Packing-line integrators need a short six-axis industrial arm that hangs from the cell's overhead frame, so that belts and crates can pass beneath it. It comes with a vacuum gripper and its air valves, and lifts closed cartons from a belt into crates. A robot maker will sell it from its catalogue.

The arm runs two shifts in carton dust at 5 to 40 °C. Lubricant must not drip on the goods. If power or air fails, arm and carton must stay up. After a restart the arm must know its position without a homing run. Its main joints need mechanical stops that withstand the drives' full torque.

An existing cabinet supplies 200 V servo power, 90 V for brakes, 5 V for position feedback and 24 V for signals. The works' air is at 6 bar.

The maker has general machining, gear cutting, fabrication and assembly shops. It buys from foundries, moulders, plastics formers, forges, finishers and drive makers.

| Target or limit | Value |
|---|---|
| Yearly volume | 400 |
| Payload, gripper included | 6 kg |
| Carton | 600 × 200 × 150 mm, up to 3.5 kg |
| Reach to wrist centre | at least 850 mm |
| Rate, over a half-turn swing | 8 cartons/min |
| Joint speeds, frame to tool | at least 180, 180, 230, 360, 360, 600 °/s |
| Swing about the vertical | at least 300° |
| Carton turn about the tool axis | at least 90° |
| Repeatability | ±0.1 mm |
| Hung mass, all included | at most 175 kg |
| Frame fixing | four M16 on a 260 mm square, within 430 × 360 mm |
| Tool face | ISO 9409-1-40-4-M6 |
| Works cost without cabinet | €13,000 |

---

**What the carton asks of each joint**

I number the joints J1 to J6 from frame to tool. The worst static case is the arm stretched level with 6 kg about 250 mm beyond the wrist centre. With estimated link masses, the shoulder carries (9 × 0.18 + 27 × 0.41 + 9 × 0.6 + 3 × 0.8 + 6 × 1.05) × 9.81 ≈ 260 N m. J3 carries (27 × 0.05 + 9 × 0.25 + 3 × 0.44 + 6 × 0.69) × 9.81 ≈ 89 N m. J5 carries 6 × 9.81 × 0.25 = 15 N m from the load.

J1 stands vertical and works only against inertia, about 27 kg m² at full stretch. At 380 N m it reaches 200 °/s in 3.49 × 27 / 380 = 0.25 s. A half turn takes 0.9 + 0.25 = 1.15 s, so the swing there and back uses 2.3 s of the 7.5 s cycle.

**Reach without a wide arm**

The shoulder stands 150 mm ahead of J1. The upper arm is 360 mm long, the elbow offset 100 and the forearm 430. Reach is 150 + 360 + √(100² + 430²) = 951 mm.

A forked upper arm would be stiffer in twist, but its second cheek would have to pass outside the turret's motor hood, 175 mm from the centre plane. With the first cheek at 152 mm, the arm would be over 327 mm wide. I use one cheek, and keep the turret's rear short so that the elbow can swing past it. The turret's hood ends 127 mm behind J1. At J2's rear limit this leaves about 5 mm between the hoods' walls, and over 3 mm at the elbow hood's screw heads. A rear 4 mm longer would leave 1 to 2 mm between the walls, and the heads would use up practically all of it.

**Getting fourteen lines past the joints**

Twelve motor cables, an air tube and a signal cable enter at the base. Looping them outside J1 would put a large, exposed loop through 340° of swing. J1 therefore gets a hollow reducer, with its motor beside it and a 49 mm bore through the guard tube.

A hollow J2 unit of the same kind would be 210 mm across. The solid one is 164 and fits the arm's hub, so the harness passes outside J2 and lies in a groove in the arm. It returns to the centre through J3's 30 mm bore. Four cables continue through J4's 22 mm bore, and J6's two leads wind round the J5 axis like a clock spring.

**Motors and ratios**

| Joint | Motor | Ratio | Motor speed at joint speed | Rated / peak torque |
|---|---|---|---|---|
| J1 | 1 kW | 121 | 4040 rpm at 200 °/s | 380 / 980 N m |
| J2 | 1 kW | 121 | 4030 rpm at 200 °/s | 380 / 1000 N m |
| J3 | 500 W | 105 | 4560 rpm at 260 °/s | 130 / 330 N m |
| J4 | 400 W | 70.4 | 4700 rpm at 400 °/s | 40 / 70 N m |
| J5 | 200 W | 57.3 | 3820 rpm at 400 °/s | 30 / 55 N m |
| J6 | 100 W | 50 | 6000 rpm at 720 °/s | 11 / 30 N m |

J1 to J3 use bought cycloidal reducers, rated 490, 412 and 200 N m, whose own bearings carry the links. A two-stage unit of J3's diameter bears only 98 N m, so J3 takes a single-stage one. J6 takes a strain-wave unit. Every motor has a brake and a battery-backed absolute encoder.

At J2, twelve M10 on a 100 mm circle carry 1000 / 0.05 / 12 = 1.7 kN each by friction. An M10 tightened to 25 kN holds 3 kN at a friction of 0.12.

**A slim wrist with little play**

An in-line J5 drive would put a 92 mm motor and about 30 mm of reducer outside the wrist, some 160 mm from the centre plane. I lay the motor across the forearm, 141 mm behind J5, and connect it by three spur stages. The gear cover's face then stands at 87 mm.

J4 uses the same kind of train, with the same motor pinion, first wheel and second wheel. This gives 800 of each a year and avoids two bought reducers, which serves the cost aim. The wheels are case-hardened 16MnCr5. An eccentric axle in each train closes the last mesh to 0.005 mm of play. I estimate 2 minutes of arc at the joint, or 100 × 0.00058 = 0.06 mm at the flange. Set at 20 °C, neither mesh has play left at 5 °C, as J4's aluminium housing takes 57.5 × 15 × 0.00001 × 0.73 = 0.006 mm and J5's 0.005 mm. Both must be set with more play, and the estimate at the flange redone for 5 to 40 °C.

Two preloaded angular-contact bearings carry J4. Their aluminium seats are 0.05 mm under size and are warmed for assembly, so the rings stay fast when the housing warms up. J5's crossed-roller ring bears 270 N m of tilt, against J4's peak of 70.

**Iron near the ceiling, aluminium beyond it**

Base and turret are grey iron: cheap, stiff, and close to J1, where mass costs little torque. The links beyond are A356, because iron is 2.7 times as dense and would load J2 and J3 as well as the frame. The loaded aluminium castings are treated to T6.

At 400 a year, sand patterns pay where die-casting tools would not. The castings get draft, and as a rule 2.5 mm of stock on machined faces. The two motor hoods are vacuum-formed ABS, which needs one forming tool each instead of an injection mould. Brackets, panel and valve box are laser-cut sheet.

**Keeping grease in and dust out**

The arm hangs upside down, so grease can lie against any seal. The motors have shaft seals, O-rings close the reducer and motor faces, and gaskets close the covers. Lip seals run on ground tubes round the cable bores. A shaped tray closes the forearm's cable space toward the wrist.

**Stops that take the drives' torque**

At J1 a steel pin meets a mild-steel horn 140 mm from the axis, with 980 / 0.14 = 7 kN. The horn is meant to fold in a crash, at an estimated 24 kN, and is then renewed. J2's nearer pin sees 1000 / 0.131 = 7.6 kN. Some 16 mm from its root, this puts 7600 × 16 / 785 ≈ 155 MPa into the 20 mm nose, which quenched and tempered 42CrMo4 carries easily. The pin's aluminium seat, 25 mm wide and 24 deep, governs: 7600 / 600 × (1 + 6 × 28 / 24) ≈ 101 MPa at its mouth, to which the press fit's stress must still be added. J3's pins see 330 / 0.093 = 3.5 kN, or 3500 × 10 / 402 ≈ 87 MPa in their 16 mm noses. Polyurethane rings soften J2 and J3.

**Gripper and air**

Three 84 mm cups at 210 mm pitch span 504 mm of the 600 mm carton. With 60 kPa over the 78 mm inside its lip, one cup pulls 4780 × 0.06 = 287 N. In the swing, friction holds the carton sideways: at an assumed 20 m/s² and a friction of 0.5 it needs 3.5 × (9.81 + 20 / 0.5) = 174 N, or 349 N with a twofold margin, which two cups give. Each cup has its own ejector with a non-return valve, so one leak does not empty the others. The three valves that feed the ejectors stand open without current. Closed ones would leave the carton to the non-return valves in a power failure, and these hold only until air has leaked through its board. The fourth valve, which blows the carton off, stays closed without current. The valves sit in a stainless box on the elbow, which shortens the tubes. Stem, bar, ejectors and cups weigh about 1.8 kg.

**Assembly and service**

The base is built first, then the turret and upper arm. Elbow, forearm and wrist are built on the bench and joined. J5's eccentric is set before its cover goes on, J4's through a port afterwards. The harness is threaded as each link is fitted. The arm is then raised to a 384 × 320 mm steel plate welded to the frame, located by two dowels and held by four M16 with 18 mm of thread. Each hood comes off with four screws. The encoder cells are changed with the cabinet on and its emergency stop pressed, so that the arm can't start beside the fitter, and drilled dots recover each joint's zero.

**Check against the brief**

- Payload: met by the torques above; 1.8 + 3.5 = 5.3 kg of 6.
- Carton size: met, 504 mm of cups on 600 mm.
- Reach: met, 951 mm against 850.
- Joint speeds: met by ratio, at 200, 200, 260, 400, 400 and 720 °/s against 180, 180, 230, 360, 360 and 600. J6 then runs at its motor's limit.
- Vertical swing: met, 340° against 300°.
- Rate: to be tested; the swing leaves 5.2 s for the rest.
- Carton turn: to be tested over the work area. With the forearm 6° above level and the tool plumb, the gripper clears the valve box over an estimated 130°, and a 600 mm carton over less.
- Repeatability, dust and grease tightness: to be tested.
- Temperature: missed at 5 °C until J4's and J5's last meshes are set with more play; then to be tested.
- Two-shift life: to be worked out for gears, bearings and cables.
- Holding on power failure: met for the carton while the works' air lasts, as the open valves keep the ejectors sucking. Not shown for the arm: the brakes must hold 260 / 121 = 2.1 N m at J2's motor and 89 / 105 = 0.85 at J3's, which the drive maker has to confirm.
- Holding on air failure: missed for the carton. The powered drives hold the arm, but non-return valves hold the carton only until air has leaked through its board; holding time to be tested. Before release, the ejectors must be given a reserve of air, its volume worked out from their consumption and the time that the carton has to hang.
- Position after restart: met by the absolute encoders.
- Stops at full torque: to be tested.
- Stops at full speed: missed at J2 and J3.
- Mass: not shown; an estimated 158 kg of 175 leaves under a tenth, so the arm must be weighed with cables and grease.
- Frame fixing and tool face: met, with four M16 on a 260 mm square, a plate within 430 × 360 mm, and four M6 on a 40 mm circle.
- Supplies: met at 200, 90, 5 and 24 V; the air's loss between 6 bar and the ejectors' 5 is to be worked out.
- Cost: not costed; to be priced against the €13,000 before release. Sand castings, formed hoods and shared gears serve it.
- Volume: the processes suit 400 a year.

J2's and J3's stops should take a run-in at only about 40% of top speed, which won't hold a runaway arm. Before release they must be redrawn and tested for full speed with full payload, about six times the energy, which may cost some travel. The model still has the present J2 and J3 stops and the 0.005 mm of play at J4 and J5, and lacks the ejectors' reserve of air.

Some hazards stay open until soft limits guard against them and are tried on the arm. The valve box limits how far the elbow folds, from 83° of J3 with the upper arm level behind to 158° with it well forward. The conduits allow only about half a turn of J4 and J6. The controller must also keep the forearm from folding onto turret or base.

design.py (build123d, millimetres) builds the pieces and their assembly, and ends with product, the parts list, where each made piece names the folder of its shop programs. Its other words: bodies: what moves as one, the first standing still; joins: how the copies of a body hold; joints: a tree, each at 0 in the pose drawn; couples: gears, screws, belts and cables; cables: drawn only; order: each copy with the way it comes from, and how far; show: about six seconds of the product at work; stands: false if it is held, hung or bolted down; mounted: what a wall, door or bench holds; yearly: how many are made in a year; spec: the ratings, loads, sizes and flows of such a product; drives: what moves each axis; tools: tool points with their payload; tolerances: datums, sizes and fits that matter, by piece. Part 1 of 5:

FILE: design.py
"""Six-axis industrial arm, 6 kg, short reach, hung from a ceiling plate, with valve box and suction gripper.

Each link has a frame of its own, drawn as if the robot stood upright in its zero pose: x forward, y to the
side of the upper arm, z away from the mounting face. An outline is a list of corners (u, v) or (u, v, radius),
u and v being the two coordinates that are left when its axis is taken out of x, y, z.
"""
import math
from functools import cache
from typing import NamedTuple

from build123d import *


# ---------------------------------------------------------------- axes and pose
CEILING = 1105.5  # the mounting face above the lowest corner of the valve box
SHOULDER = (150, 450)  # J2 in the turret: ahead of J1, and from the mounting face
ARM_LENGTH, ELBOW_OFFSET, FOREARM_LENGTH, FLANGE_REACH = 360, 100, 430, 100
POSE = {"J1": -62, "J2": -7.5, "J3": -13.5, "J4": 180, "J5": -96, "J6": 60}
TRAVEL = {"J1": (-170, 170), "J2": (-90, 160), "J3": (-76, 226), "J4": (-190, 190), "J5": (-140, 140), "J6": (-360, 360)}

TURRET = Pos(0, 0, CEILING) * Rot(180, 0, 0)
BASE = TURRET * Rot(0, 0, -POSE["J1"])
ARM = TURRET * Pos(SHOULDER[0], 0, SHOULDER[1]) * Rot(0, POSE["J2"], 0)
ELBOW = ARM * Pos(0, 0, ARM_LENGTH) * Rot(0, -POSE["J3"], 0)
FOREARM = ELBOW * Pos(0, 0, ELBOW_OFFSET) * Rot(POSE["J4"], 0, 0)
WRIST = FOREARM * Pos(FOREARM_LENGTH, 0, 0) * Rot(0, -POSE["J5"], 0)
TOOL = WRIST * Pos(FLANGE_REACH, 0, 0) * Rot(POSE["J6"], 0, 0) * Rot(0, 90, 0)  # z out of the flange, x along the gripper bar

# ---------------------------------------------------------------- fits and standards
SLIP = 0.04  # taken off a pilot
TIGHT, IRON_TIGHT = 0.02, 0.03  # added to a pressed shaft, twice in aluminium and under a wheel; in grey iron
SEAT = 0.01  # added to a journal under a bearing; outer rings slide into H7 seats, except at J4
HOT_FIT = 0.05  # taken off an aluminium seat that is warmed to take its bearing, which makes it a P7
REAM = 0.03  # a reamer so much under or over size holds a dowel fast, or lets it slide
LEAD = 0.5  # lead-in chamfer
STOCK = 2.5  # left on cast faces that are machined
GASKET = 0.5
POINT = 140  # drill point
PITCH = {3: 0.5, 4: 0.7, 5: 0.8, 6: 1, 8: 1.25, 10: 1.5, 12: 1.75, 16: 2}
CORE = {3: 2.5, 4: 3.3, 5: 4.2, 6: 5, 8: 6.8, 10: 8.5, 12: 10.2, 16: 14}
CLEAR = {3: 3.4, 4: 4.5, 5: 5.5, 6: 6.6, 8: 9, 10: 11, 16: 18}
CAP_HEAD = {3: (5.5, 2.5), 4: (7, 3), 5: (8.5, 4), 6: (10, 5), 8: (13, 6), 10: (16, 8), 16: (24, 14)}  # ISO 4762: head, key
MASSIVE, HEAVY, THICK, THIN = 15.88, 4.76, 3.04, 1.52  # sheet gauges
CORD, GROOVE = 1.5, (2.2, 1.15)  # O-ring cord; width and depth of its groove


# ---------------------------------------------------------------- places and outlines
def point(axis, level, u, v):
    return Vector({"x": (level, u, v), "y": (u, level, v), "z": (u, v, level)}[axis])


def way(side):
    return point(side[1], 1 if side[0] == "+" else -1, 0, 0)


def on(side, level, *spots):
    """Places on the face that looks toward side; z points out of the metal."""
    return [Location(Plane(point(side[1], level, *spot), point(side[1], 0, 1, 0), way(side))) for spot in spots]


def at(side, level, spot=(0, 0), turn=0):
    return on(side, level, spot)[0] * Rot(0, 0, turn)


def polar(radius, angle, about=(0, 0)):
    return about[0] + radius * math.cos(math.radians(angle)), about[1] + radius * math.sin(math.radians(angle))


def circle_of(d, angles, about=(0, 0)):
    return [polar(d / 2, angle, about) for angle in angles]


def evenly(count, first=0):
    return [first + 360 * k / count for k in range(count)]


def radial(axis, level, radius, *angles, about=(0, 0)):
    """Places on a round wall; z points away from its axis."""
    return [Location(Plane(point(axis, level, *polar(radius, angle, about)), way("+" + axis), point(axis, 0, *polar(1, angle)))) for angle in angles]


def grid(us, vs):
    return [(u, v) for u in us for v in vs]


def moved(spots, by):
    return [(by[0] + s[0], by[1] + s[1], *s[2:]) for s in spots]


def swung(corners, angle):
    return [(*tuple(Vector(c[:2]).rotate(Axis.Z, angle))[:2], *c[2:]) for c in corners]


def rectangle(u0, u1, v0, v1, radius=0):
    return [(u0, v0, radius), (u1, v0, radius), (u1, v1, radius), (u0, v1, radius)]


def square(size, radius=0, about=(0, 0)):
    return rectangle(about[0] - size / 2, about[0] + size / 2, about[1] - size / 2, about[1] + size / 2, radius)


def both_u(half):
    return half + [(-c[0], *c[1:]) for c in reversed(half)]


def both_v(half):
    return half + [(c[0], -c[1], *c[2:]) for c in reversed(half) if c[1]]


def neighbours(corners):
    """Each corner with its radius, the ways to the corners before and after it, and half the angle between them."""
    for before, this, after in zip(corners[-1:] + corners[:-1], corners, corners[1:] + corners[:1]):
        here = Vector(this[:2])
        back, ahead = (Vector(before[:2]) - here).normalized(), (Vector(after[:2]) - here).normalized()
        yield here, this[2] if len(this) > 2 else 0, back, ahead, math.radians(back.get_angle(ahead)) / 2


def inset(corners, amount):
    sense = sum(Vector(a[:2]).cross(Vector(b[:2])).Z for a, b in zip(corners, corners[1:] + corners[:1]))
    moved = []
    for here, radius, back, ahead, half in neighbours(corners):
        step = amount if ahead.cross(back).Z * sense > 0 else -amount
        corner = here + (back + ahead).normalized() * step / math.sin(half)
        moved.append((corner.X, corner.Y, max(radius - step, 0.5) if radius else 0))
    return moved


def belt(*wheels):
    """The outline that lies round wheels (u, v, radius), listed anticlockwise."""
    normals = [math.atan2(b[1] - a[1], b[0] - a[0]) - math.acos((a[2] - b[2]) / math.dist(a[:2], b[:2])) for a, b in zip(wheels, wheels[1:] + wheels[:1])]
    turns = [(after - before) % math.tau for before, after in zip(normals[-1:] + normals[:-1], normals)]
    return [(*polar(r / math.cos(turn / 2), math.degrees(normal - turn / 2), (u, v)), r) for (u, v, r), normal, turn in zip(wheels, normals, turns)]


def outline(corners, axis="z", level=0):
    arcs = []
    for here, radius, back, ahead, half in neighbours(corners):
        reach, crown = radius / math.tan(half), radius / math.sin(half) - radius
        arcs.append([point(axis, level, p.X, p.Y) for p in (here + back * reach, here + (back + ahead).normalized() * crown, here + ahead * reach)])
    edges = []
    for arc, following in zip(arcs, arcs[1:] + arcs[:1]):
        edges += [Edge.make_three_point_arc(*arc)] if arc[0] != arc[2] else []
        edges += [Edge.make_line(arc[2], following[0])] if arc[2] != following[0] else []
    return Face(Wire(edges))


def lofted(axis, *sections):
    """A ruled body through sections (level, corners)."""
    return Solid.make_loft([outline(corners, axis, level).outer_wire() for level, corners in sections], ruled=True)


def edges_at(body, axis, level):
    return [e for e in body.edges() if all(abs((e @ t).dot(point(axis, 1, 0, 0)) - level) < 1e-3 for t in (0, 0.5, 1))]


def slab(axis, corners, start, end, draft=0, edge=0):
    """An extrusion that narrows by its draft from start to end, where its edge is rounded."""
    if draft:
        body = lofted(axis, (start, corners), (end, inset(corners, abs(end - start) * math.tan(math.radians(draft)))))
    else:
        body = Solid.extrude(outline(corners, axis, start), point(axis, end - start, 0, 0))
    return body.fillet(edge, edges_at(body, axis, end)) if edge else body


def spun(profile, axis="z", about=(0, 0)):
    """A body of revolution from corners (radius, level)."""
    return at("+" + axis, 0, about) * Solid.revolve(outline(profile, "y"), 360, Axis.Z)


def boss(axis, about, d, start, end, draft=0, edge=0):
    return spun([(0, start), (d / 2, start), (d / 2 - abs(end - start) * math.tan(math.radians(draft)), end, edge), (0, end)], axis, about)


def stepped(start, *steps, bore=0, lead=LEAD):
    """The half section of a turned piece from steps (diameter, end), with a lead-in at both ends and in the bore."""
    outside = [(d / 2, level) for (d, end), begin in zip(steps, (start, *(s[1] for s in steps))) for level in (begin, end)]
    (r0, z0), (r1, z1) = outside[0], outside[-1]
    outside = [(r0 - lead, z0), (r0, z0 + lead), *outside[1:-1], (r1, z1 - lead), (r1 - lead, z1)] if lead else outside
    inside = [(bore / 2 + lead, z1), (bore / 2, z1 - lead), (bore / 2, z0 + lead), (bore / 2 + lead, z0)] if bore and lead else [(bore / 2, z1), (bore / 2, z0)]
    return outside + inside


def coned(profile, at_start=False, drop=1, length=3):
    """The half section with a lead-in of 18 degrees at one end, which opens a lip seal."""
    k = 0 if at_start else [z for _, z in profile].index(max(z for _, z in profile)) - 1
    (r, _), (_, end) = profile[k + at_start], profile[k + 1 - at_start]
    cone = [(r - drop, end), (r, end + length)] if at_start else [(r, end - length), (r - drop, end)]
    return profile[:k] + cone + profile[k + 2:]


def rim_places(corners, level, lean, *toward):
    """Places on a wall that stands on the outline, each nearest to a point outside; the wall leans in toward -y."""
    rim, places = outline(corners, "y", level).outer_wire(), []
    for spot in toward:
        _, foot, outside = rim.distance_to_with_closest_points(point("y", level, *spot))
        out = (outside - foot).normalized()
        places.append(Location(Plane(foot, out.cross(Vector(0, 1, 0)), out - Vector(0, math.tan(math.radians(lean)), 0))))
    return places


# ---------------------------------------------------------------- machined features
class Holes(NamedTuple):
    """Drilled, tapped or reamed holes. spot: a counterbore or spot face (diameter, height) above the places."""
    places: list
    d: float
    depth: float
    kind: str = "drill"
    spot: tuple = ()

    @property
    def drill(self):
        """Diameter and full depth of the drilled hole."""
        if self.kind == "tap":
            return CORE[self.d], self.depth + 2 * PITCH[self.d]
        return (round(self.d - 0.2, 1), self.depth + 1) if self.kind == "ream" else (self.d, self.depth)

    def tool(self):
        d, depth = self.drill
        top = [(0, self.spot[1]), (self.spot[0] / 2, self.spot[1]), (self.spot[0] / 2, 0), (self.d / 2, 0)] if self.spot else [(0, 0.5), (self.d / 2, 0.5)]
        wall = [] if self.kind == "drill" else [(self.d / 2, -self.depth), (d / 2, -self.depth)]
        return spun([*top, *wall, (d / 2, -depth), (0, -depth - d / 2 / math.tan(math.radians(POINT / 2)))])


class Bores(NamedTuple):
    """Stepped bores, as (diameter, depth) from the mouth, which has a lead-in. The first few steps are H7 fits."""
    places: list
    steps: list
    fits: int = 1
    above: float = 0  # how far the metal stands above the places, where the mouth is not flat

    def tool(self):
        r = self.steps[0][0] / 2
        mouth = [(0, self.above), (r, self.above)] if self.above else [(0, 0.5), (r + LEAD + 0.5, 0.5), (r, -LEAD)]
        walls = [(d / 2, -level) for (d, end), begin in zip(self.steps, (0, *(s[1] for s in self.steps))) for level in (begin, end)]
        return spun([*mouth, *walls[1:], (0, -self.steps[-1][1])])


class Flat(NamedTuple):
    """A milled face or pocket: all metal inside the outline goes, from height above the level down to it."""
    side: str
    level: float
    corners: list
    height: float = 8
    places: list = [Location()]

    def tool(self):
        return slab(self.side[1], self.corners, self.level, self.level + (self.height if self.side[0] == "+" else -self.height))


class Slot(NamedTuple):
    """A blind slot with round ends, in which a pin can move so far each way along the heading; its flanks are a fit."""
    side: str
    level: float
    about: tuple
    heading: float
    width: float
    play: float
    depth: float

    @property
    def places(self):
        return [at(self.side, self.level, self.about, self.heading)]

    def corners(self, stock=0):
        r = self.width / 2 - stock
        return rectangle(-r - self.play, r + self.play, -r, r, r)

    def tool(self):
        return slab("z", self.corners(), -self.depth, 0.5)


def machine(*features):
    """Takes features out of the part that is being built."""
    for feature in features:
        with Locations(*feature.places):
            add(feature.tool(), mode=Mode.SUBTRACT)


def tapped(places, d, depth, spot=()):
    return Holes(places, d, depth, "tap", spot)


def bolted(places, d, depth, spot=()):
    return Holes(places, CLEAR[d], depth, "drill", spot)


def reamed(places, d, depth, spot=()):
    return Holes(places, d, depth, "ream", spot)


def zero_mark(places):
    """A drilled dot. The dots of two links stand in line at their joint's zero, which finds the motor's turn again after the cells have run down."""
    return Holes(places, 3, 0.6)


def threads(*features):
    """The tapped holes of a piece, for the product's list."""
    return [{"male": False, "d": f.d, "pitch": PITCH[f.d], "from": list(p.position), "to": list((p * Pos(0, 0, -f.depth)).position)} for f in features if getattr(f, "kind", "") == "tap" for p in f.places]


# ---------------------------------------------------------------- gears
class Gear(NamedTuple):
    """Involute spur teeth of 20 degrees along z; a tooth points to +x."""
    module: float
    teeth: int
    start: float
    end: float
    backlash: float = 0.06

    @property
    def tip(self):
        return self.module * (self.teeth + 2)

    def face(self):
        pitch, angle = self.module * self.teeth / 2, math.radians(20)
        base, root, tip = pitch * math.cos(angle), pitch - 1.25 * self.module, self.tip / 2

        def flank(r, side, middle):
            roll = math.acos(min(base / r, 1))
            half = (math.pi * self.module / 2 - self.backlash) / (2 * pitch) + math.tan(angle) - angle - math.tan(roll) + roll
            return Vector(*polar(r, middle + side * math.degrees(half)), self.start)

        edges, low = [], max(base, root)
        for middle in evenly(self.teeth):
            rising, falling = ([flank(r, side, middle) for r in (low, (low + tip) / 2, tip)] for side in (-1, 1))
            edges += [Edge.make_line(flank(root, -1, middle), rising[0])] if low > root else []
            edges += [Edge.make_three_point_arc(*rising), Edge.make_line(rising[2], falling[2]), Edge.make_three_point_arc(*falling[::-1])]
            edges += [Edge.make_line(falling[0], flank(root, 1, middle))] if low > root else []
            edges += [Edge.make_line(flank(root, 1, middle), flank(root, -1, middle + 360 / self.teeth))]
        return Face(Wire(edges))


def centres(a, b, play=None):
    """The distance between two gears; with a play, as they are set closer until only that is left between their flanks."""
    closer = (a.backlash + b.backlash - play) / (2 * math.tan(math.radians(20))) if play else 0
    return a.module * (a.teeth + b.teeth) / 2 - closer


def in_mesh(place, gear, mate_place, mate):
    """The place turned about its axis until its teeth fall into the gaps of the mate."""
    def bearing(source, target):
        seen = (source.inverse() * target).position
        return math.degrees(math.atan2(seen.Y, seen.X))
    return place * Rot(0, 0, bearing(place, mate_place) + (180 + bearing(mate_place, place) * mate.teeth) / gear.teeth)


def third_corner(a, b, from_a, from_b):
    """The point that lies so far from a and from b, on the left of the way from a to b."""
    span = math.dist(a, b)
    return polar(from_a, math.degrees(math.atan2(b[1] - a[1], b[0] - a[0]) + math.acos((span ** 2 + from_a ** 2 - from_b ** 2) / (2 * span * from_a))), a)


# ---------------------------------------------------------------- bought drives
class Motor(NamedTuple):
    """An AC servo with brake and pulse coder; its own lip seal keeps the gear room's grease out. z = 0 is its flange face, the shaft points to +z, the sockets to +x."""
    name: str
    flange: float
    pilot: float
    circle: float
    screw: int
    plate: float
    length: float
    shaft: float
    reach: float
    key: float
    grams: int
    flying_leads: bool = False  # in place of sockets

    def holes(self, about=(0, 0)):
        return circle_of(self.circle, evenly(4, 45), about)

    @property
    def joints(self):
        """Where stator and brake end."""
        return -round(0.58 * self.length), -round(0.82 * self.length)

    @property
    def sockets(self):
        """Power and brake on the stator, feedback on the coder."""
        aside, ahead = (3.2, 5) if self.flying_leads else (0, 12)
        return on("+x", self.flange / 2, (aside, self.joints[0] + ahead)) + on("+x", round(0.38 * self.flange), (-aside, (self.joints[1] - self.length) / 2))


MAIN_MOTOR = Motor("AC servo motor 1 kW 200 V 4.6 A 4 Nm 4500 rpm with shaft oil seal, 90 V brake and absolute encoder", 90, 80, 100, 6, 12, 190, 14, 40, 5, 5300)
J3_MOTOR = Motor("AC servo motor 500 W 200 V 3 A 1.6 Nm 5000 rpm with shaft oil seal, 90 V brake and absolute encoder", 80, 70, 90, 5, 10, 130, 12, 28, 4, 3400)
J4_MOTOR = Motor("AC servo motor 400 W 200 V 2.6 A 0.8 Nm 5000 rpm with shaft oil seal, 90 V brake and absolute encoder", 60, 50, 70, 5, 8.5, 122, 8, 23, 3, 1800)
J5_MOTOR = Motor("AC servo motor 200 W 200 V 1.5 A 0.64 Nm 5000 rpm with shaft oil seal, 90 V brake and absolute encoder", 60, 50, 70, 5, 8.5, 92, 8, 23, 3, 1300)
J6_MOTOR = Motor("AC servo motor 100 W 200 V 1 A 0.32 Nm 6000 rpm with shaft oil seal, 90 V brake, absolute encoder and flying leads", 40, 30, 46, 4, 7, 112, 8, 25, 3, 650, True)
PILOT_HEIGHT, SHAFT_SHOULDER = 2.5, 6
# Round connectors with a screw ring, M17 x 1 for power and M12 x 1 for feedback, so that neither fits the other's socket: thread, outside, height
PLUGS, PLUG_THREAD = ((17, 21, 24), (12, 15, 20)), 7


class Reducer(NamedTuple):
    """A cycloidal reducer. z = 0 is the case's mounting face, the output looks to +z."""
    name: str
    ratio: float
    case: float
    width: float
    spigot: tuple  # diameter, height
    nose: float
    carrier: float
    face: float
    bore: float
    case_holes: list
    case_screw: int
    output_holes: list
    ring: float  # bore of the O-ring in the output face, inside the screws
    dowel: tuple  # its place in the output face
    sleeve: tuple = ()  # of a hollow one: journal, screw circle, where gear seat, shoulder and journal end, and where it ends in the carrier


J1_CASE_ANGLES = (0, 67, 80, 120, 140, 180, 200, 220, 320, 340)
J1_REDUCER = Reducer("hollow cycloidal reducer 32.5:1, 490 Nm, with main bearings and seal", 32.5, 210, 53, (170, 5), 0, 160, 55, 57, circle_of(196, [-a for a in J1_CASE_ANGLES]), 8, circle_of(130, evenly(12, 15)), 104, polar(65, 90), (65, 84, -17, -32, -42, 20))
J2_REDUCER = Reducer("cycloidal reducer 121:1, 412 Nm, with main bearings and seal", 121, 164, 24, (138, 14), 138, 124, 38, 26, circle_of(152, evenly(16, 11.25)), 6, circle_of(100, (0, 50, 70, 90, 110, 130, 180, 230, 250, 270, 290, 310)), 72, polar(50, 25))
# J3 takes a single-stage unit with its crank on the axis, of the TwinSpin 140 H class: the two-stage kind bears only 98 N m at this diameter.
# Its hollow crank turns against the output, runs right through, and is open to an anvil in the output face
J3_REDUCER = Reducer("hollow single-stage cycloidal reducer size 140, 69:1, 200 Nm, 500 Nm peak, with main bearings and seal", 69, 147, 30, (118, 6), 118, 100, 44, 36, circle_of(134, evenly(8, 22.5)), 6, circle_of(70, (-33, 0, 33, 147, 180, 213)), 52, polar(35, 90), (45, 62, -15, -28, -35, 43.7))
J6_REDUCER, J6_RATIO = "strain wave reducer size 17, 50:1, with crossed-roller bearing", 50

# A pilot centres each link on its reducer, and a diamond pin only clocks it: its two lands stand across the line to the axis
HUB_DOWEL, DIAMOND_LAND, DIAMOND_PLAY = (8, 8), 1.5, 0.02  # diameter, and length of shank and of head
PIN_COLLAR, COLLAR_SEAT, COLLAR_DEPTH = (11, 2), (12, 3), 2.1  # its collar lies in a counterbore, which the reducer closes

# bore, outside, width. 6813 and 6809 float in their seats; the two 7910 stand back to back, shrunk into their cover, and the J4 collar is picked, once all is cold,
# for the length that preloads them with 700 N; 4010 is a sealed and preloaded crossed-roller ring, which bears a tilt of 270 N m, and the J5 collar is picked to clamp it
BEARINGS = {"6813": (65, 85, 10), "6809": (45, 58, 7), "7910": (50, 72, 12), "4010": (40, 65, 10)}
BEARING_KINDS = {"6813": "ball bearing", "6809": "ball bearing", "7910": "angular-contact ball bearing", "4010": "sealed, preloaded crossed-roller bearing"}
SEALS = {"J1": (55, 68, 8), "J3": (35, 47, 5), "J4 front": (56, 72, 7), "J4 rear": (28, 38, 6), "J5": (25, 32, 4)}

# ---------------------------------------------------------------- gearing
J1_WHEEL, J1_PINION = Gear(1.5, 82, 0, 12), Gear(1.5, 22, 20, 36)
J3_WHEEL, J3_PINION = Gear(1.25, 64, 0, 8), Gear(1.25, 42, 11, 19)
CENTRE_GEAR_WIDTH, J3_PINION_LENGTH = 12, 24
# J4 and J5 have three spur stages each. Their flanks are lapped in pairs after hardening, simplified. The second lay shaft runs on an eccentric
# axle, which is turned until the last mesh has only SET_PLAY, and then locked; all three meshes together leave 2 minutes of arc at the joint.
FINE, SET_PLAY, ECCENTRIC = 0.02, 0.005, 0.15
MOTOR_PINION, FIRST_WHEEL, SECOND_WHEEL = Gear(1, 18, 7, 17.5, 2 * FINE), Gear(1, 70, 0, 6, 2 * FINE), Gear(1, 78, 0, 6, FINE)
J4_WHEEL, J5_WHEEL = Gear(1.25, 75, 109, 122, FINE), Gear(1.25, 61, 57.5, 70.5, FINE)
FIRST_SEAT, SECOND_SEAT, LAY_BORE, LAY_AXLE, THRUST_WASHER, END_FLOAT = 16, 18, 11, 8, (16, 1), 0.3


class Lay(NamedTuple):
    """A hollow lay shaft that runs on two needle cages between hardened faces. z = 0 is the end away from the cover."""
    gear: Gear
    seat: float
    wheel_at: float
    cage: int

    @property
    def length(self):
        return 2 * self.cage + 0.2


LAY_SHAFTS = {
    "J4 first": Lay(Gear(1, 19, 6, 14, FINE), FIRST_SEAT, 0, 13), "J4 second": Lay(Gear(1.25, 17, 13, 26.2, FINE), SECOND_SEAT, 7, 13),
    "J5 first": Lay(Gear(1, 19, 6, 20.2, FINE), FIRST_SEAT, 0, 10), "J5 second": Lay(Gear(1.25, 17, 6, 20.2, FINE), SECOND_SEAT, 20.2, 13),
}
LAY_ROOM = {name: lay.length + END_FLOAT + THRUST_WASHER[1] for name, lay in LAY_SHAFTS.items()}  # from its inner end to the cover
LAY_PINS, AXLE_IN_COVER = {"J4 first": 40, "J5 first": 36}, 4.5
AXLE_COLLAR, AXLE_ROOT, AXLE_TIP, AXLE_LOCK, AXLE_KEY, AXLE_KEY_DEPTH = 2, 9, 7, 6.5, 3, 3.5  # AXLE_LOCK: from the lay shaft to the seat of the lock screw's washer
AXLE_END, LOCK_WASHER = LAY_ROOM["J4 second"] + AXLE_IN_COVER, (12, 4.3, 1)
WASHER, SMALL_WASHER, WAVE_HUB = (20, 3), (14, 3), 19.5


def beside(second, output):
    """Where an eccentric axle's journals lie: square to the line of the last mesh, so that turning it moves the lay shaft along that line."""
    return polar(ECCENTRIC, math.degrees(math.atan2(second[1] - output[1], second[0] - output[0])) + 90, second)


# ---------------------------------------------------------------- stops and clips
# The stops lie 2 degrees past each limit. Their pins are pressed deep into the castings: spigot and its depth, nose and its height
STOP_PINS = {"J1 stopper": (25, 26, 22, 19), "J2 stop pin": (25, 24, 20, 23), "J3 stop pin": (20, 19, 16, 18)}
PADS = {"Stop pad": ("J2 stop pin", 38), "J3 stop pad": ("J3 stop pin", 28)}  # polyurethane buffers on the noses
# The J1 stopper meets a horn of mild steel, whose two legs stand the drive's peak torque and fold at 24 kN, so that they take up a crash; it is then renewed
STOPPER_RADIUS, STOPPER_ANGLE, HORN_SEAT, HORN_FOOT, HORN_SCREWS = 140, 15, 210, (52, 222), (-42, 42)
HORN = both_u([(HORN_FOOT[0], HORN_SEAT), HORN_FOOT, (33, HORN_FOOT[1], 1), (8, 266, 2), (8, 281, 2)])
HORN_WINDOW = [(25.5, HORN_FOOT[1], 2), (0, 267, 2), (-25.5, HORN_FOOT[1], 2)]
HORN_AT = swung(grid((-STOPPER_RADIUS,), HORN_SCREWS), STOPPER_ANGLE)


class Clip(NamedTuple):
    """A rubber-lined P-clip to DIN 3016. Its screw stands on z; the cables run along y, at reach from it and height above the seat"""
    bore: float
    screw: int

    @property
    def reach(self):
        return self.height + CAP_HEAD[self.screw][0] / 2 + 0.5

    @property
    def height(self):
        return self.bore / 2 + CLIP_BAND


CLIP_BAND, CLIP_WIDTH, CLIP_PILLARS, PILLAR_STUD = 1.5, 12, {"Long pillar": 60, "Short pillar": 25}, 8
CLIPS = {"Trunk clip": Clip(22, 6), "Elbow clip": Clip(18, 6), "Forearm clip": Clip(11, 6), "Lead clip": Clip(8, 4)}  # each closes tight on its cables
TRUNK_CLIP, ELBOW_CLIP, FOREARM_CLIP, LEAD_CLIP = CLIPS.values()

# ---------------------------------------------------------------- ceiling plate and base
FOOT, FOOT_HEIGHT, FOOT_SEAT, FOOT_BOLTS = 304, 16, 14, grid((-130, 130), (-130, 130))
PLATE, PLATE_THICKNESS = rectangle(-200, 184, -160, 160, 18), 19.05
FOOT_DOWELS = [(100, 138), (-100, -138)]  # they stand in blind holes of the foot
FOOT_DOWEL_SEAT, FOOT_DOWEL_DEPTH, SLOT_PLAY = 10 + REAM, 13, 1
PLATE_THREADS = tapped(on("+z", 0, *FOOT_BOLTS), 16, 24)
PLATE_CUTS = {  # one dowel places the robot; the other only clocks it, in a slot that points to the first
    "dowel hole": reamed(on("+z", 0, FOOT_DOWELS[0]), FOOT_DOWEL_SEAT, FOOT_DOWEL_DEPTH),
    "dowel slot": Slot("+z", 0, FOOT_DOWELS[1], math.degrees(math.atan2(*FOOT_DOWELS[0][::-1])), FOOT_DOWEL_SEAT, SLOT_PLAY, FOOT_DOWEL_DEPTH),
}
DRUM, DRUM_TOP, BASE_TOP, DECK = 282, 218, 221, 197
PANEL_X, PANEL = -165, rectangle(-94, 94, 24, 210, 8)
PANEL_SCREWS = grid((-86, 86), (32, 117, 202))
J1_TUBE_SCREWS, J1_GREASE_AT = circle_of(68, evenly(3, 30)), (69, 0)
BASE_CLIP_AT, J1_MARK = (-46, TRUNK_CLIP.reach), -20
RIM_THREADS, RIM_DOWELS = grid((-30, 30), (-120, 120)), grid((0,), (-120, 120))  # take eyebolts, the fork brackets that turn and raise the robot, or the mastering fixture
BASE_CUTS = {
    "foot": Flat("-z", 0, square(400)),
    "foot dowels": reamed(on("-z", 0, *FOOT_DOWELS), 10, 8.5),
    "deck": Flat("-z", DECK, square(176, 60)),
    "reducer screws": bolted(on("-z", DECK, *J1_REDUCER.output_holes), 10, 28),
    "tube ring": Bores(on("-z", DECK, (0, 0)), [(SEALS["J1"][0] + 2 * GROOVE[0], GROOVE[1])], 0, 0.5),
    "tube screws": tapped(on("-z", DECK, *J1_TUBE_SCREWS), 4, 10),
    "clip thread": tapped(on("-z", DECK, BASE_CLIP_AT), 6, 10),
    "reducer face": Flat("+z", BASE_TOP, square(220, 95)),
    "reducer pilot": Bores(on("+z", BASE_TOP, (0, 0)), [(96, 5), (55, 28)], 2),
    "grease riser": Holes(on("+z", BASE_TOP, J1_GREASE_AT), 5, 13),
    "reducer dowel": reamed(on("+z", BASE_TOP - COLLAR_DEPTH, (J1_REDUCER.dowel[0], -J1_REDUCER.dowel[1])), HUB_DOWEL[0] + SEAT - TIGHT, 9, COLLAR_SEAT),
    "rim threads": tapped(on("+z", DRUM_TOP - 1, *RIM_THREADS), 10, 18, (20, 3)),
    "rim dowels": reamed(on("+z", DRUM_TOP, *RIM_DOWELS), 8, 10),
    "horn pocket": Flat("+z", HORN_SEAT, swung(rectangle(-STOPPER_RADIUS - 13, 13 - STOPPER_RADIUS, -HORN_FOOT[0] - 0.2, HORN_FOOT[0] + 0.2, 5), STOPPER_ANGLE), 10),
    "horn screws": tapped(on("+z", HORN_SEAT, *HORN_AT), 10, 20),
    "zero mark": zero_mark(on("+z", DRUM_TOP, polar(112, J1_MARK))),
    "foot bolts": bolted(on("+z", FOOT_SEAT, *FOOT_BOLTS), 16, 17),
    "washer seats": Bores(on("+z", FOOT_SEAT, *FOOT_BOLTS), [(32, 0)], 0, 4),
    "panel face": Flat("-x", PANEL_X, rectangle(-130, 130, -30, 250), 10),
    "window": Flat("-x", PANEL_X + 20, rectangle(-72, 72, 42, 196, 12), 20),
    "panel screws": tapped(on("-x", PANEL_X, *PANEL_SCREWS), 6, 11),
    "nipple flat": Flat("+z", 194, rectangle(133, 160, -60, 60, 10), 30),
    "grease inlet": tapped(on("+x", 133, (0, 208)), 8, 8),
    "grease way": Holes(on("+x", 133, (0, 208)), 6.8, 66),
    **{f"sling pocket {k + 1}": Flat(side, level, rectangle(x0, x1, 146, 176, 6), 22) for k, (side, level, x0, x1) in enumerate((s, v, *x) for s, v in (("+y", 120), ("-y", -120)) for x in ((14, 74), (-62, -14)))},
}

# The panel's fittings, as (y, z)
PANEL_FACE = PANEL_X - HEAVY
BATTERY_AT, BATTERY_BOX, BATTERY_EAR, CELL = (0, 55), (124, 62, 34), 4, (26.2, 50)
CELL_SPOTS, BATTERY_SCREWS, BATTERY_LID_SCREWS = [(-40.5 + 27 * k, 0) for k in range(4)], grid((-67,), (-20, 20)) + grid((67,), (-20, 20)), grid((-58, 58), (0,))
# Heavy-duty connector housings, size 16B for power and 10B for feedback, far enough apart for their hoods and levers: place, cut-out, screws apart
PANEL_SOCKETS, SOCKET_WIDTH, SOCKET_LEVERS = {"Panel socket": ((-10, 117), 82, 103), "Feedback socket": ((-18, 177), 60, 83)}, 35, 55
SOCKET_SCREWS = {name: grid((-apart / 2, apart / 2), (-16, 16)) for name, (_, _, apart) in PANEL_SOCKETS.items()}
AIR_INLET_AT, EARTH_AT, EARTH_NUT, LUG_REACH, BATTERY_LEAD_AT = (58, 178), (60, 152), 5.2, 11, (-44, 77)
BOARD_AT, BOARD, BOARD_HOLES, BOARD_PLUG, STANDOFF = (0, 64), (64, 40, 1.6), grid((-27, 27), (-15, 15)), 20, (4.2, 10)
PANEL_THREADS = tapped(on("-x", PANEL_FACE, *[(y + u, z + v) for (y, z), spots in ((BATTERY_AT, BATTERY_SCREWS), *((PANEL_SOCKETS[name][0], spots) for name, spots in SOCKET_SCREWS.items())) for u, v in spots]), 4, 6.5)
PANEL_PORTS = on("-x", PANEL_FACE, AIR_INLET_AT)
PANEL_STANDOFFS = Holes(on("-x", PANEL_FACE, *moved(BOARD_HOLES, BOARD_AT)), STANDOFF[0], 6, "ream")

# ---------------------------------------------------------------- turret and its hood
TURRET_FOOT, FLANGE_D, FLANGE_TOP, J1_PAD = 276, 216, 320, 333
J1_MOTOR_AT = (0, -centres(J1_WHEEL, J1_PINION))
WALL, J2_PAD, J2_FACE = 40, 24, 88  # y of the side wall's inner face, the motor's seat and the reducer's
HOOD_DRAFT, HOOD_WALL, HOOD_GAP = 2.5, 3, 0.5
TURRET_RIM = [(-66, 326, 30), (176, 304, 26), (268, 446, 128), (208, 551, 26), (-76, 571, 30), (-172, 462, 152)]  # its rear clears the elbow hood's screw heads
TURRET_HOOD_CREASE, TURRET_HOOD_END = -98, -175
TURRET_HOOD_FACE = [(-60, 357, 22), (184, 341, 22), (224, 448, 160), (204, 529, 22), (-54, 549, 22), (-90, 456, 200)]
HOOD_SCREW_Y = 32
TURRET_HOOD_SCREWS = rim_places(inset(TURRET_RIM, (WALL - HOOD_SCREW_Y) * math.tan(math.radians(HOOD_DRAFT))), HOOD_SCREW_Y, HOOD_DRAFT, (-160, 372), (-120, 565), (170, 590), (225, 330))
TURRET_HOOD_CUTS = {
    "flange notch": Flat("-z", 346, both_u([(116, 70, 6), (110, -58, 90), (58, -98, 12), (56, -134, 26)]), 60),
    "stopper notch": Flat("-z", 322, rectangle(96, 165, 6, 70, 6), 30),
    "screws": bolted(TURRET_HOOD_SCREWS, 5, 6),
}
J2_BOSS, NECK_FACE = 186, 84  # one of the arm's pads meets the front flank of the neck, the other its shoulder
NECK_SHOULDER = [polar(80, 209, SHOULDER), (*polar(150, 209, SHOULDER), 6), (15, 332, 6), (80, 332)]  # square to that pad's way
OUTLET_AT, OUTLET_D, OUTLET_SCREWS = (-62, 374), 44, grid((-27, 27), (-20, 20))
STOPPER_AT, STOPPER_SEAT = polar(STOPPER_RADIUS, STOPPER_ANGLE), 287
TURRET_CLIP_AT, TURRET_CLIP_SEAT = (27, 347), TRUNK_CLIP.height + CLIP_PILLARS["Short pillar"]  # where the neck backs the side wall
J2_PORTS = [at("+y", 58, SHOULDER, angle) * Pos(0, J2_BOSS / 2 - 0.5) * Rot(-90, 0, 0) for angle in (160, 200)]
TURRET_CUTS = {
    "J1 face": Flat("-z", TURRET_FOOT, rectangle(-145, 145, -145, 145)),
    "J1 pilot": Bores(on("-z", TURRET_FOOT, (0, 0)), [(J1_REDUCER.spigot[0], 6), (134, 32)]),
    "J1 bearing seat": Bores(on("-z", TURRET_FOOT + 32, (0, 0)), [(85, 10.5), (78, 11.5), (60, 18)]),
    "J1 case screws": bolted(on("-z", TURRET_FOOT, *circle_of(196, J1_CASE_ANGLES)), 8, 42),
    "stopper seat": Bores(on("-z", STOPPER_SEAT, STOPPER_AT), [STOP_PINS["J1 stopper"][:2]], 1, 3),
    "J1 motor face": Flat("+z", J1_PAD, rectangle(-75, 75, -150, 22, 10)),
    "J1 motor pilot": Bores(on("+z", J1_PAD, J1_MOTOR_AT), [(MAIN_MOTOR.pilot, 3), (44, 51)]),
    "J1 seal seat": Bores(on("+z", J1_PAD, (0, 0)), [(68, 8)], 1, 5),
    "J1 motor screws": tapped(on("+z", J1_PAD, *MAIN_MOTOR.holes(J1_MOTOR_AT)), 6, 14),
    "J1 screw seats": bolted(on("+z", FLANGE_TOP - 2, *circle_of(196, J1_CASE_ANGLES)), 8, 1, (14.5, 5)),
    "J2 face": Flat("+y", J2_FACE, square(206, 90, SHOULDER), 4),
    "J2 pilot": Bores(on("+y", J2_FACE, SHOULDER), [(J2_REDUCER.spigot[0], 15)]),
    "J2 case screws": tapped(on("+y", J2_FACE, *moved(J2_REDUCER.case_holes, SHOULDER)), 6, 14),
    "outlet": Bores(on("+y", WALL + 8, OUTLET_AT), [(OUTLET_D + 4, 9)], 0),
    "outlet screws": tapped(on("+y", WALL + 8, *moved(OUTLET_SCREWS, OUTLET_AT)), 5, 10),
    "J2 motor face": Flat("-y", J2_PAD, square(172, 70, SHOULDER)),
    "J2 motor pilot": Bores(on("-y", J2_PAD, SHOULDER), [(MAIN_MOTOR.pilot, 3), (44, 19)]),
    "J2 motor screws": tapped(on("-y", J2_PAD, *MAIN_MOTOR.holes(SHOULDER)), 6, 12),
    "hood screws": tapped([p * Pos(0, 0, -HOOD_WALL - 0.1) for p in TURRET_HOOD_SCREWS], 5, 10),
    "J1 grease outlet": tapped(on("-y", -131, (0, 312)), 8, 10),
    "J1 grease way": Holes(on("-y", -131, (0, 312)), 6.8, 35),
    "J2 grease ways": Holes(J2_PORTS, 6.8, 32),
    "J2 grease ports": tapped(J2_PORTS, 8, 10),
    "clip thread": tapped(on("-y", TURRET_CLIP_SEAT, TURRET_CLIP_AT), 6, 10),
    "zero marks": zero_mark(radial("z", TURRET_FOOT + 6, FLANGE_D / 2, J1_MARK) + radial("y", 80, J2_BOSS / 2 - 1, 0, about=SHOULDER)),
}

# ---------------------------------------------------------------- upper arm
ARM_OUTLINE = both_u([(85, -85, 80), (85, 32, 300), (54, 215, 400), (71, 348, 90), (71, 431, 69)])
ARM_BACK, HUB_INNER, HUB_OUTER, ARM_RIB, POCKET_FLOOR, GROOVE_FLOOR = 124, 126, 152, 88, 110, 118
ELBOW_AT = (0, ARM_LENGTH)
HARNESS_D, CLAMP_AT, CLAMP_WIDTH, CLAMP_FLAT, CLAMP_FLARE, CLAMP_ANGLE = 32, 207, 86, 50, 35, 20
CLAMP_SCREWS, SADDLE_SCREWS, SADDLE_FROM_END = grid((-36, 36), (-12.5, 12.5)), (-35, 35), 14
J2_PADS_AT, J2_PAD_SEAT = [(0, 155), polar(131, 109)], ARM_RIB + 1.5
J3_PAD_RADIUS, J3_PAD_ANGLE, J3_PAD_SEAT = 93, 11, 101
J3_PADS_AT = circle_of(2 * J3_PAD_RADIUS, (-90 - J3_PAD_ANGLE, -90 + J3_PAD_ANGLE), ELBOW_AT)
ARM_CUTS = {
    "outer faces": Flat("+y", HUB_OUTER, rectangle(-110, 110, -110, 450)),
    "harness bed": Flat("+y", GROOVE_FLOOR, rectangle(-24, 24, 114, 252, 10), 10),
    "J2 screws": bolted(on("+y", HUB_OUTER, *J2_REDUCER.output_holes), 10, 32),
    "J3 screws": bolted(on("+y", HUB_OUTER, *moved(J3_REDUCER.output_holes, ELBOW_AT)), 10, 32),
    "clamp screws": tapped(on("+y", HUB_OUTER, *[(u, CLAMP_AT + v) for u, v in CLAMP_SCREWS]), 8, 16),
    "J2 pilot": Bores(on("-y", HUB_INNER - 5, (0, 0)), [(J2_REDUCER.carrier, 5)]),
    "J3 pilot": Bores(on("-y", HUB_INNER - 5, ELBOW_AT), [(J3_REDUCER.carrier, 5), (SEALS["J3"][0], 31.5)], 2),
    "hub dowels": reamed(on("-y", HUB_INNER + COLLAR_DEPTH, *[(u, z - v) for (u, v), z in ((J2_REDUCER.dowel, 0), (J3_REDUCER.dowel, ARM_LENGTH))]), HUB_DOWEL[0] - REAM, 9, COLLAR_SEAT),
    "J2 pad seats": Bores(on("-y", J2_PAD_SEAT, *J2_PADS_AT), [(PADS["Stop pad"][1] + 2, 0)], 0, 3),
    "J2 pins": Bores(on("-y", J2_PAD_SEAT, *J2_PADS_AT), [STOP_PINS["J2 stop pin"][:2]]),
    "J3 pad seats": Bores(on("-y", J3_PAD_SEAT, *J3_PADS_AT), [(PADS["J3 stop pad"][1] + 2, 0)], 0, 14),
    "J3 pins": Bores(on("-y", J3_PAD_SEAT, *J3_PADS_AT), [STOP_PINS["J3 stop pin"][:2]]),
    "spare thread": tapped(on("-y", ARM_RIB, (57, 135)), 8, 12),  # takes a user's stop that narrows J2's range
    "zero marks": zero_mark(on("+x", 84.7, (130, 0)) + on("-x", -70.7, (130, ARM_LENGTH))),
}

# ---------------------------------------------------------------- elbow, its hood and the J4 gearbox
J3_FACE, J3_PAD, ELBOW_TOP, GEARBOX_SIDE = 82, 38, 182, -104
J3_MOTOR_AT = (0, centres(J3_WHEEL, J3_PINION))
J3_LUG_ANGLE, J3_LUG, J3_LUG_TOP = 90 - sum(TRAVEL["J3"]) / 2, both_v([(80, 11.3, 2), (105, 14.6, 2)]), J3_PAD_SEAT - 2  # the pads meet its flanks squarely
J4_PAD, J4_FLOOR, J4_JOINT, J4_STEP, J4_FRONT, FOREARM_ROOT = 80, 94, 122, 140, 158, 160
J4_AT, J4_FIRST_AT, J4_SIDE = (0, ELBOW_OFFSET), (-60, 99), 63
J4_SECOND_AT = third_corner(J4_AT, J4_FIRST_AT, centres(J4_WHEEL, LAY_SHAFTS["J4 second"].gear, SET_PLAY), centres(SECOND_WHEEL, LAY_SHAFTS["J4 first"].gear))
J4_AXLE_AT, J4_LAY = beside(J4_SECOND_AT, J4_AT), J4_JOINT + GASKET - LAY_ROOM["J4 second"]
J4_MOTOR_AT = polar(centres(FIRST_WHEEL, MOTOR_PINION), 88, J4_FIRST_AT)
J4_ROOM = belt((*J4_AT, 49.5), (*J4_MOTOR_AT, 15), (*J4_FIRST_AT, 37.5), (*J4_SECOND_AT, 41.5))
J4_COVER = [(55, 26, 12), (J4_SIDE, 56, 12), (J4_SIDE, 140, 12), (52, 180, 12), (GEARBOX_SIDE, 175, 8), (GEARBOX_SIDE, 55, 12), (-68, 8, 12), (26, 7, 12)]
J4_LONG_SCREWS, J4_SHORT_SCREWS, J4_DOWELS = [(46, 43), (18, 18), (-66, 19), (-91, 55), (-95, 138)], [(42, 166), (-30, 168), (-94, 166)], [(49, 64), (-64, 168)]
ELBOW_CLIP_AT, ELBOW_CLIP_SEAT = (28, ELBOW_CLIP.reach), ELBOW_CLIP.height + CLIP_PILLARS["Long pillar"]
SLANT = Location(Plane((-44, WALL, 146), (0, 1, 0), (-math.sin(math.radians(46)), 0, math.cos(math.radians(46)))))  # the rear face that carries the user connections
SLANT_SCREWS, SLANT_AIR, SLANT_SIGNAL = grid((22,), (-26, 26)), (-18, 18), (-18, -12)
SPACERS_AT, SPACER_D, SPACER_FOOT = [(8, 50), (110, 4), (110, -60)], 16, 176
ELBOW_HOOD_CREASE, ELBOW_HOOD_END, ELBOW_HOOD_FRONT = -92, -108, 96
ELBOW_RIM = [(-77, 186, 20), (-77, -77, 76.5), (34, -77, 76.5), (98, -12, 12), (150, -12, 20), (150, 186, 20)]
ELBOW_HOOD_FACE = [(-62, 179.6, 10), (-62, -56, 58), (26, -56, 58), (86, -4, 12), (143, -4, 12), (143, 179.6, 12)]
ELBOW_HOOD_SCREWS = rim_places(inset(ELBOW_RIM, (WALL - HOOD_SCREW_Y) * math.tan(math.radians(HOOD_DRAFT))), HOOD_SCREW_Y, HOOD_DRAFT, (-24, -90), (-76, -54), (-100, 62), (50, 220))
ELBOW_HOOD_CUTS = {
    "connector notch": Flat("-x", -5, rectangle(-2, 70, 108, 210, 10), 80),
    "screws": bolted(ELBOW_HOOD_SCREWS, 5, 5),
    "drain": Holes(on("-x", -75, (-14, 164)), 5, 5),
}
J3_PORTS = [at("+y", 62, (0, 0), angle) * Pos(0, 75.3) * Rot(-90, 0, 0) for angle in (0, 90)]
ELBOW_CUTS = {
    "J3 face": Flat("+y", J3_FACE, [(-110, -110), (50, -110), (84, -10, 40), (66, 60, 40), (20, 110), (-110, 110)], 4),
    "J3 pilot": Bores(on("+y", J3_FACE, (0, 0)), [(J3_REDUCER.spigot[0], 7), (112, 28)]),
    "J3 bearing seat": Bores(on("+y", J3_FACE - 28, (0, 0)), [(58, 7.5), (53, 8.5), (39, 12)]),
    "J3 case screws": tapped(on("+y", J3_FACE, *J3_REDUCER.case_holes), 6, 12),
    "equipment threads": tapped(on("+y", 80, (-63, 76), (-45, 78), (-63, 99), (25, 96)), 8, 12),
    "slant": Flat("+y", WALL - 2, [((SLANT * Pos(0, v, w)).position.X, (SLANT * Pos(0, v, w)).position.Z, 10) for v, w in ((-75, 0), (75, 0), (75, 24), (-75, 24))], 44),
    "J3 motor face": Flat("-y", J3_PAD, rectangle(-56, 56, -42, 122, 26), 4),
    "J3 motor pilot": Bores(on("-y", J3_PAD, J3_MOTOR_AT), [(J3_MOTOR.pilot, 3), (58, 26.5), (36, 39.5)]),
    "J3 seal seat": Bores(on("-y", J3_PAD, (0, 0)), [SEALS["J3"][1:]]),
    "J3 motor screws": tapped(on("-y", J3_PAD, *J3_MOTOR.holes(J3_MOTOR_AT)), 5, 12),
    "side threads": tapped(on("-y", GEARBOX_SIDE, *grid((115,), (76, 114, 152))), 5, 5),
    "J4 joint": Flat("+x", J4_JOINT, rectangle(-140, 100, -40, 220)),
    "J4 room": Flat("+x", J4_FLOOR, J4_ROOM, 30),
    "J4 axle seat": Bores(on("+x", J4_FLOOR, J4_AXLE_AT), [(19, J4_FLOOR - J4_LAY + AXLE_COLLAR)], 0, 1),
    "J4 axle": reamed(on("+x", J4_LAY - AXLE_COLLAR, J4_AXLE_AT), AXLE_ROOT, 6),
    "J4 lay pin": reamed(on("+x", J4_FLOOR, J4_FIRST_AT), LAY_AXLE - REAM, 7.5),
    "J4 cover screws": tapped(on("+x", J4_JOINT, *J4_LONG_SCREWS, *J4_SHORT_SCREWS), 5, 14),
    "J4 dowels": Holes(on("+x", J4_JOINT, *J4_DOWELS), 5, 8, "ream"),
    "J4 motor face": Flat("-x", J4_PAD, square(66, 10, J4_MOTOR_AT)),
    "J4 motor pilot": Bores(on("-x", J4_PAD, J4_MOTOR_AT), [(J4_MOTOR.pilot, 3), (24, 15)]),
    "J4 seal seat": Bores(on("-x", J4_PAD, J4_AT), [(38, 6), (31, 15)], 1, 5),
    "J4 axle lock": Bores(on("-x", J4_LAY - AXLE_LOCK, J4_AXLE_AT), [(LOCK_WASHER[0] + 1, 0)], 0, 14),
    "J4 motor screws": tapped(on("-x", J4_PAD, *J4_MOTOR.holes(J4_MOTOR_AT)), 5, 9),
    "spacer threads": tapped(on("+z", SPACER_FOOT, *SPACERS_AT), 6, 13.5, (SPACER_D + 1, 8)),
    "slant screws": tapped([SLANT * Pos(u, v) for u, v in SLANT_SCREWS], 5, 10),
    "hood screws": tapped([p * Pos(0, 0, -HOOD_WALL - 0.1) for p in ELBOW_HOOD_SCREWS], 5, 10),
    "J3 grease ways": Holes(J3_PORTS, 6.8, 26),
    "J3 grease ports": tapped(J3_PORTS, 8, 10),
    "clip thread": tapped(on("-x", ELBOW_CLIP_SEAT, ELBOW_CLIP_AT), 6, 10),
    "zero mark": zero_mark(on("-x", -74.8, (74, 0))),
}
J4_SEAT = BEARINGS["7910"][1] - HOT_FIT

J4_COVER_CUTS = {
    "joint": Flat("-x", J4_JOINT + GASKET, rectangle(-140, 100, -40, 220)),
    "rear seat": Bores(on("-x", J4_JOINT + GASKET, J4_AT), [(J4_SEAT, 12), (66, 17)]),
    "lay pin": reamed(on("-x", J4_JOINT + GASKET, J4_FIRST_AT), LAY_AXLE + REAM, AXLE_IN_COVER + 0.5),
    "axle": reamed(on("-x", J4_JOINT + GASKET, J4_AXLE_AT), AXLE_TIP, AXLE_IN_COVER + 0.5),
    "dowels": reamed(on("-x", J4_JOINT + GASKET, *J4_DOWELS), 5 + REAM, 8),
    "front": Flat("+x", J4_FRONT, rectangle(-140, 100, -40, 220)),
    "front seat": Bores(on("+x", J4_FRONT, J4_AT), [(J4_SEAT, 19.5)]),
    "long screws": bolted(on("+x", J4_FRONT, *J4_LONG_SCREWS), 5, 37),
    "short screws": bolted(on("+x", J4_STEP, *J4_SHORT_SCREWS), 5, 19, (10, 3)),
    "grease ports": tapped(on("+x", J4_FRONT, (-84, 104), (-30, 28)), 8, 38),
    "key way": Holes(on("+x", J4_FRONT, J4_AXLE_AT), CORE[8], 30),  # to the eccentric axle
    "key port": tapped(on("+x", J4_FRONT, J4_AXLE_AT), 8, 10),
    "zero mark": zero_mark(on("+x", J4_FRONT, (0, ELBOW_OFFSET + 44))),
}
SPINDLE_BORE, SPINDLE_SCREWS, SPINDLE_DOWEL, SPINDLE_END = 26, circle_of(39, evenly(8, 22.5)), (19.5, 0), FOREARM_ROOT + 3

# ---------------------------------------------------------------- forearm and wrist
NECK_D, FORK_ROOT, FORK_SIDE, GEAR_FLOOR, GEAR_FACE, COVER_FACE = 78, 332, 41, -56, -78, -87
HEAD = both_v([(228, 41, 6), (278, 52, 120), (416, 52, 120), (484, 37, 14)])
J5_AT = (FOREARM_LENGTH, 0)
J5_SECOND_AT = (J5_AT[0] - centres(J5_WHEEL, LAY_SHAFTS["J5 second"].gear, SET_PLAY), 0)
J5_FIRST_AT = (J5_SECOND_AT[0] - centres(SECOND_WHEEL, LAY_SHAFTS["J5 first"].gear), 0)
J5_MOTOR_AT = (J5_FIRST_AT[0] - centres(FIRST_WHEEL, MOTOR_PINION), 0)
J5_AXLE_AT, J5_LAY = beside(J5_SECOND_AT, J5_AT), GEAR_FACE - GASKET + LAY_ROOM["J5 second"]
J5_ROOM = both_v([(244, 10, 9.6), (286, 16, 30), (316, 41, 30), (452, 41, 30), (474, 10, 20)])
J5_COVER_SCREWS, J5_DOWELS = [(236, 0), *grid((280, 347, 413), (-45.5, 45.5)), *grid((473,), (-31, 31))], [(250, 30), (380, -46)]
J5_BEARING_AT, RETAINER, RETAINER_SCREWS, J5_SHOULDER = 44, (79, 58, 3), circle_of(72, evenly(8, 22.5)), 47
# A tray closes the cable cover toward the wrist, and seals on a tube round the J5 axis
CABLE_FACE, CABLE_COVER_SEAT, CABLE_COVER_TOP = FORK_SIDE - GASKET, 51.5, 65
TRAY_TOP = FORK_SIDE + HEAVY
CABLE_COVER = both_v([(190, 31, 8), (228, 41, 60), (278, 52, 120), (336, 52, 10), (348, 43, 10), (476, 39, 37)])
CABLE_ROOM = both_v([(204, 22, 8), (250, 33, 20), (268, 41, 10), (312, 41, 10), (344, 29, 20), (380, 29, 20), (404, 33.5, 20), (464, 33.5, 32)])
BAY = both_v([(204, 22, 8), (244, 35, 10), (FORK_ROOT - 6, 35, 10)])
TRAY_WINDOW = both_v([(206, 20, 8), (226, 25, 10), (315, 25, 8)])
CABLE_COVER_SCREWS, TRAY_SCREWS, TRAY_DOWELS = [(197, 0), *grid((248,), (-40, 40)), *grid((322,), (-45, 45))], [*grid((372,), (-36, 36)), (470, 0)], [(226, 35), (304, -46)]
COUPLINGS, COUPLING_LENGTH = {"Power coupling": ((290, 33.5), 12), "Feedback coupling": ((290, -33.5), 10)}, 36  # place, diameter
FOREARM_CLIP_AT, LEAD_CLIP_AT = (212, FOREARM_CLIP.reach), (356, -LEAD_CLIP.reach)
BRACKET_X, BRACKET_WIDTH, BRACKET_SCREWS, BRACKET_TOP, BRACKET_END = 216, 20, (-17, 17), 96, -20
CONDUITS_Y, CONDUIT_CLAMP = (-64, -36), (18, 54, 28)
FOREARM_CUTS = {
    "gear face": Flat("-y", GEAR_FACE, rectangle(160, 520, -90, 90)),
    "gear room": Flat("-y", GEAR_FLOOR, J5_ROOM, 22),
    "axle seat": Bores(on("-y", GEAR_FLOOR, J5_AXLE_AT), [(19, J5_LAY + AXLE_COLLAR - GEAR_FLOOR)], 0, 1),
    "axle": reamed(on("-y", J5_LAY + AXLE_COLLAR, J5_AXLE_AT), AXLE_ROOT, 6),
    "lay pin": reamed(on("-y", GEAR_FLOOR, J5_FIRST_AT), LAY_AXLE - REAM, 9.5),
    "cover screws": tapped(on("-y", GEAR_FACE, *J5_COVER_SCREWS), 4, 10),
    "dowels": Holes(on("-y", GEAR_FACE, *J5_DOWELS), 4, 7, "ream"),
    "bracket screws": tapped(on("-y", GEAR_FACE, *grid((BRACKET_X,), BRACKET_SCREWS)), 5, 11),
    "cable face": Flat("+y", CABLE_FACE, rectangle(150, 370, -90, 90)),
    "retainer seat": Bores(on("+y", -J5_BEARING_AT - 0.1, J5_AT), [(RETAINER[0] + 0.5, 0)], 0, 5),  # the bearing stands 0.1 proud of it
    "J5 seat": Bores(on("+y", -J5_BEARING_AT - 0.1, J5_AT), [(BEARINGS["4010"][1], BEARINGS["4010"][2] - 0.1), (RETAINER[1], 13)]),
    "retainer screws": tapped(on("+y", -J5_BEARING_AT - 0.1, *moved(RETAINER_SCREWS, J5_AT)), 3, 8),
    "axle lock": Bores(on("+y", J5_LAY + AXLE_LOCK, J5_AXLE_AT), [(LOCK_WASHER[0] + 1, 0)], 0, 5),
    "motor face": Flat("+y", -FORK_SIDE, square(64, 10, J5_MOTOR_AT), 4),
    "motor pilot": Bores(on("+y", -FORK_SIDE, J5_MOTOR_AT), [(J5_MOTOR.pilot, 3), (24, 16)]),
    "motor screws": tapped(on("+y", -FORK_SIDE, *J5_MOTOR.holes(J5_MOTOR_AT)), 5, 9),
    "cable cover screws": tapped(on("+y", CABLE_FACE, *CABLE_COVER_SCREWS), 4, 11),
    "tray dowels": reamed(on("+y", CABLE_FACE, *TRAY_DOWELS), 4, 7),
    "clip thread": tapped(on("+y", -FOREARM_CLIP.height, FOREARM_CLIP_AT), 6, 12),
    "root": Flat("-x", FOREARM_ROOT, square(130)),
    "spindle pilot": Bores(on("-x", FOREARM_ROOT, (0, 0)), [(50, 3), (24, 25)]),
    "spindle screws": tapped(on("-x", SPINDLE_END, *SPINDLE_SCREWS), 5, 13),
    "spindle dowel": reamed(on("-x", SPINDLE_END, SPINDLE_DOWEL), 4, 6),
    "zero marks": zero_mark(on("+z", NECK_D / 2, (FOREARM_ROOT + 5, 0)) + on("+z", 49.1, (J5_AT[0], -47))),
}
J5_COVER_CUTS = {
    "joint": Flat("+y", GEAR_FACE - GASKET, rectangle(190, 520, -90, 90)),
    "lay pin": reamed(on("+y", GEAR_FACE - GASKET, J5_FIRST_AT), LAY_AXLE + REAM, AXLE_IN_COVER + 0.3),
    "axle": reamed(on("+y", GEAR_FACE - GASKET, J5_AXLE_AT), AXLE_TIP, AXLE_IN_COVER + 0.3),
    "dowels": reamed(on("+y", GEAR_FACE - GASKET, *J5_DOWELS), 4 + REAM, 5),
    "screws": bolted(on("-y", COVER_FACE + 2.5, *J5_COVER_SCREWS), 4, 7, (8, 3)),
    "grease ports": tapped(on("-y", COVER_FACE, (253, 0), (468, 0)), 8, 12),
}
CABLE_COVER_CUTS = {
    "joint": Flat("-y", TRAY_TOP + GASKET, rectangle(150, 520, -90, 90)),
    "screws": bolted(on("+y", CABLE_COVER_SEAT, *CABLE_COVER_SCREWS, *TRAY_SCREWS), 4, 7, (8, 14)),
}
TRAY_CUTS = {
    "seal seat": Bores(on("+y", TRAY_TOP, J5_AT), [SEALS["J5"][1:]]),
    "dowels": reamed(on("+y", TRAY_TOP, *TRAY_DOWELS), 4 + REAM, 5.2),
    "threads": tapped(on("+y", TRAY_TOP, *TRAY_SCREWS, LEAD_CLIP_AT, *(spot for spot, _ in COUPLINGS.values())), 4, 6.5),
}
WRIST_BODY, WRIST_REAR, WRIST_FRONT, WRIST_SIDE, WRIST_SEAT, ADAPTER_FRONT = rectangle(-39, 39, -46, 46, 9), -85, 40, 38, -36, 52
WRIST_BLANK, WRIST_ROOM, WRIST_STEP = rectangle(-41, 41, -46, 46, 9), rectangle(-24, 32, -32, 32, 6), -50
J5_PILOT, J5_HUB_SCREWS, J5_HUB_DOWELS = 38, circle_of(28, evenly(6)), circle_of(28, (90, 270))
ADAPTER_SCREWS, ADAPTER_DOWELS = grid((-30, 30), (-38, 38)), [(16, 39), (-16, -39)]
J6_CASE_SCREWS, J6_OUTPUT, J6_OUTPUT_SCREWS, J6_DOWEL = circle_of(71, evenly(6, 30)), 88, circle_of(37, (74, 106, 164, 196, 254, 286)), polar(18.5, 20)
J5_TUBE_BORE, J5_TUBE_SEAT, LEAD_BUSH, LEAD_D = 21, 33, (35, 42), 4
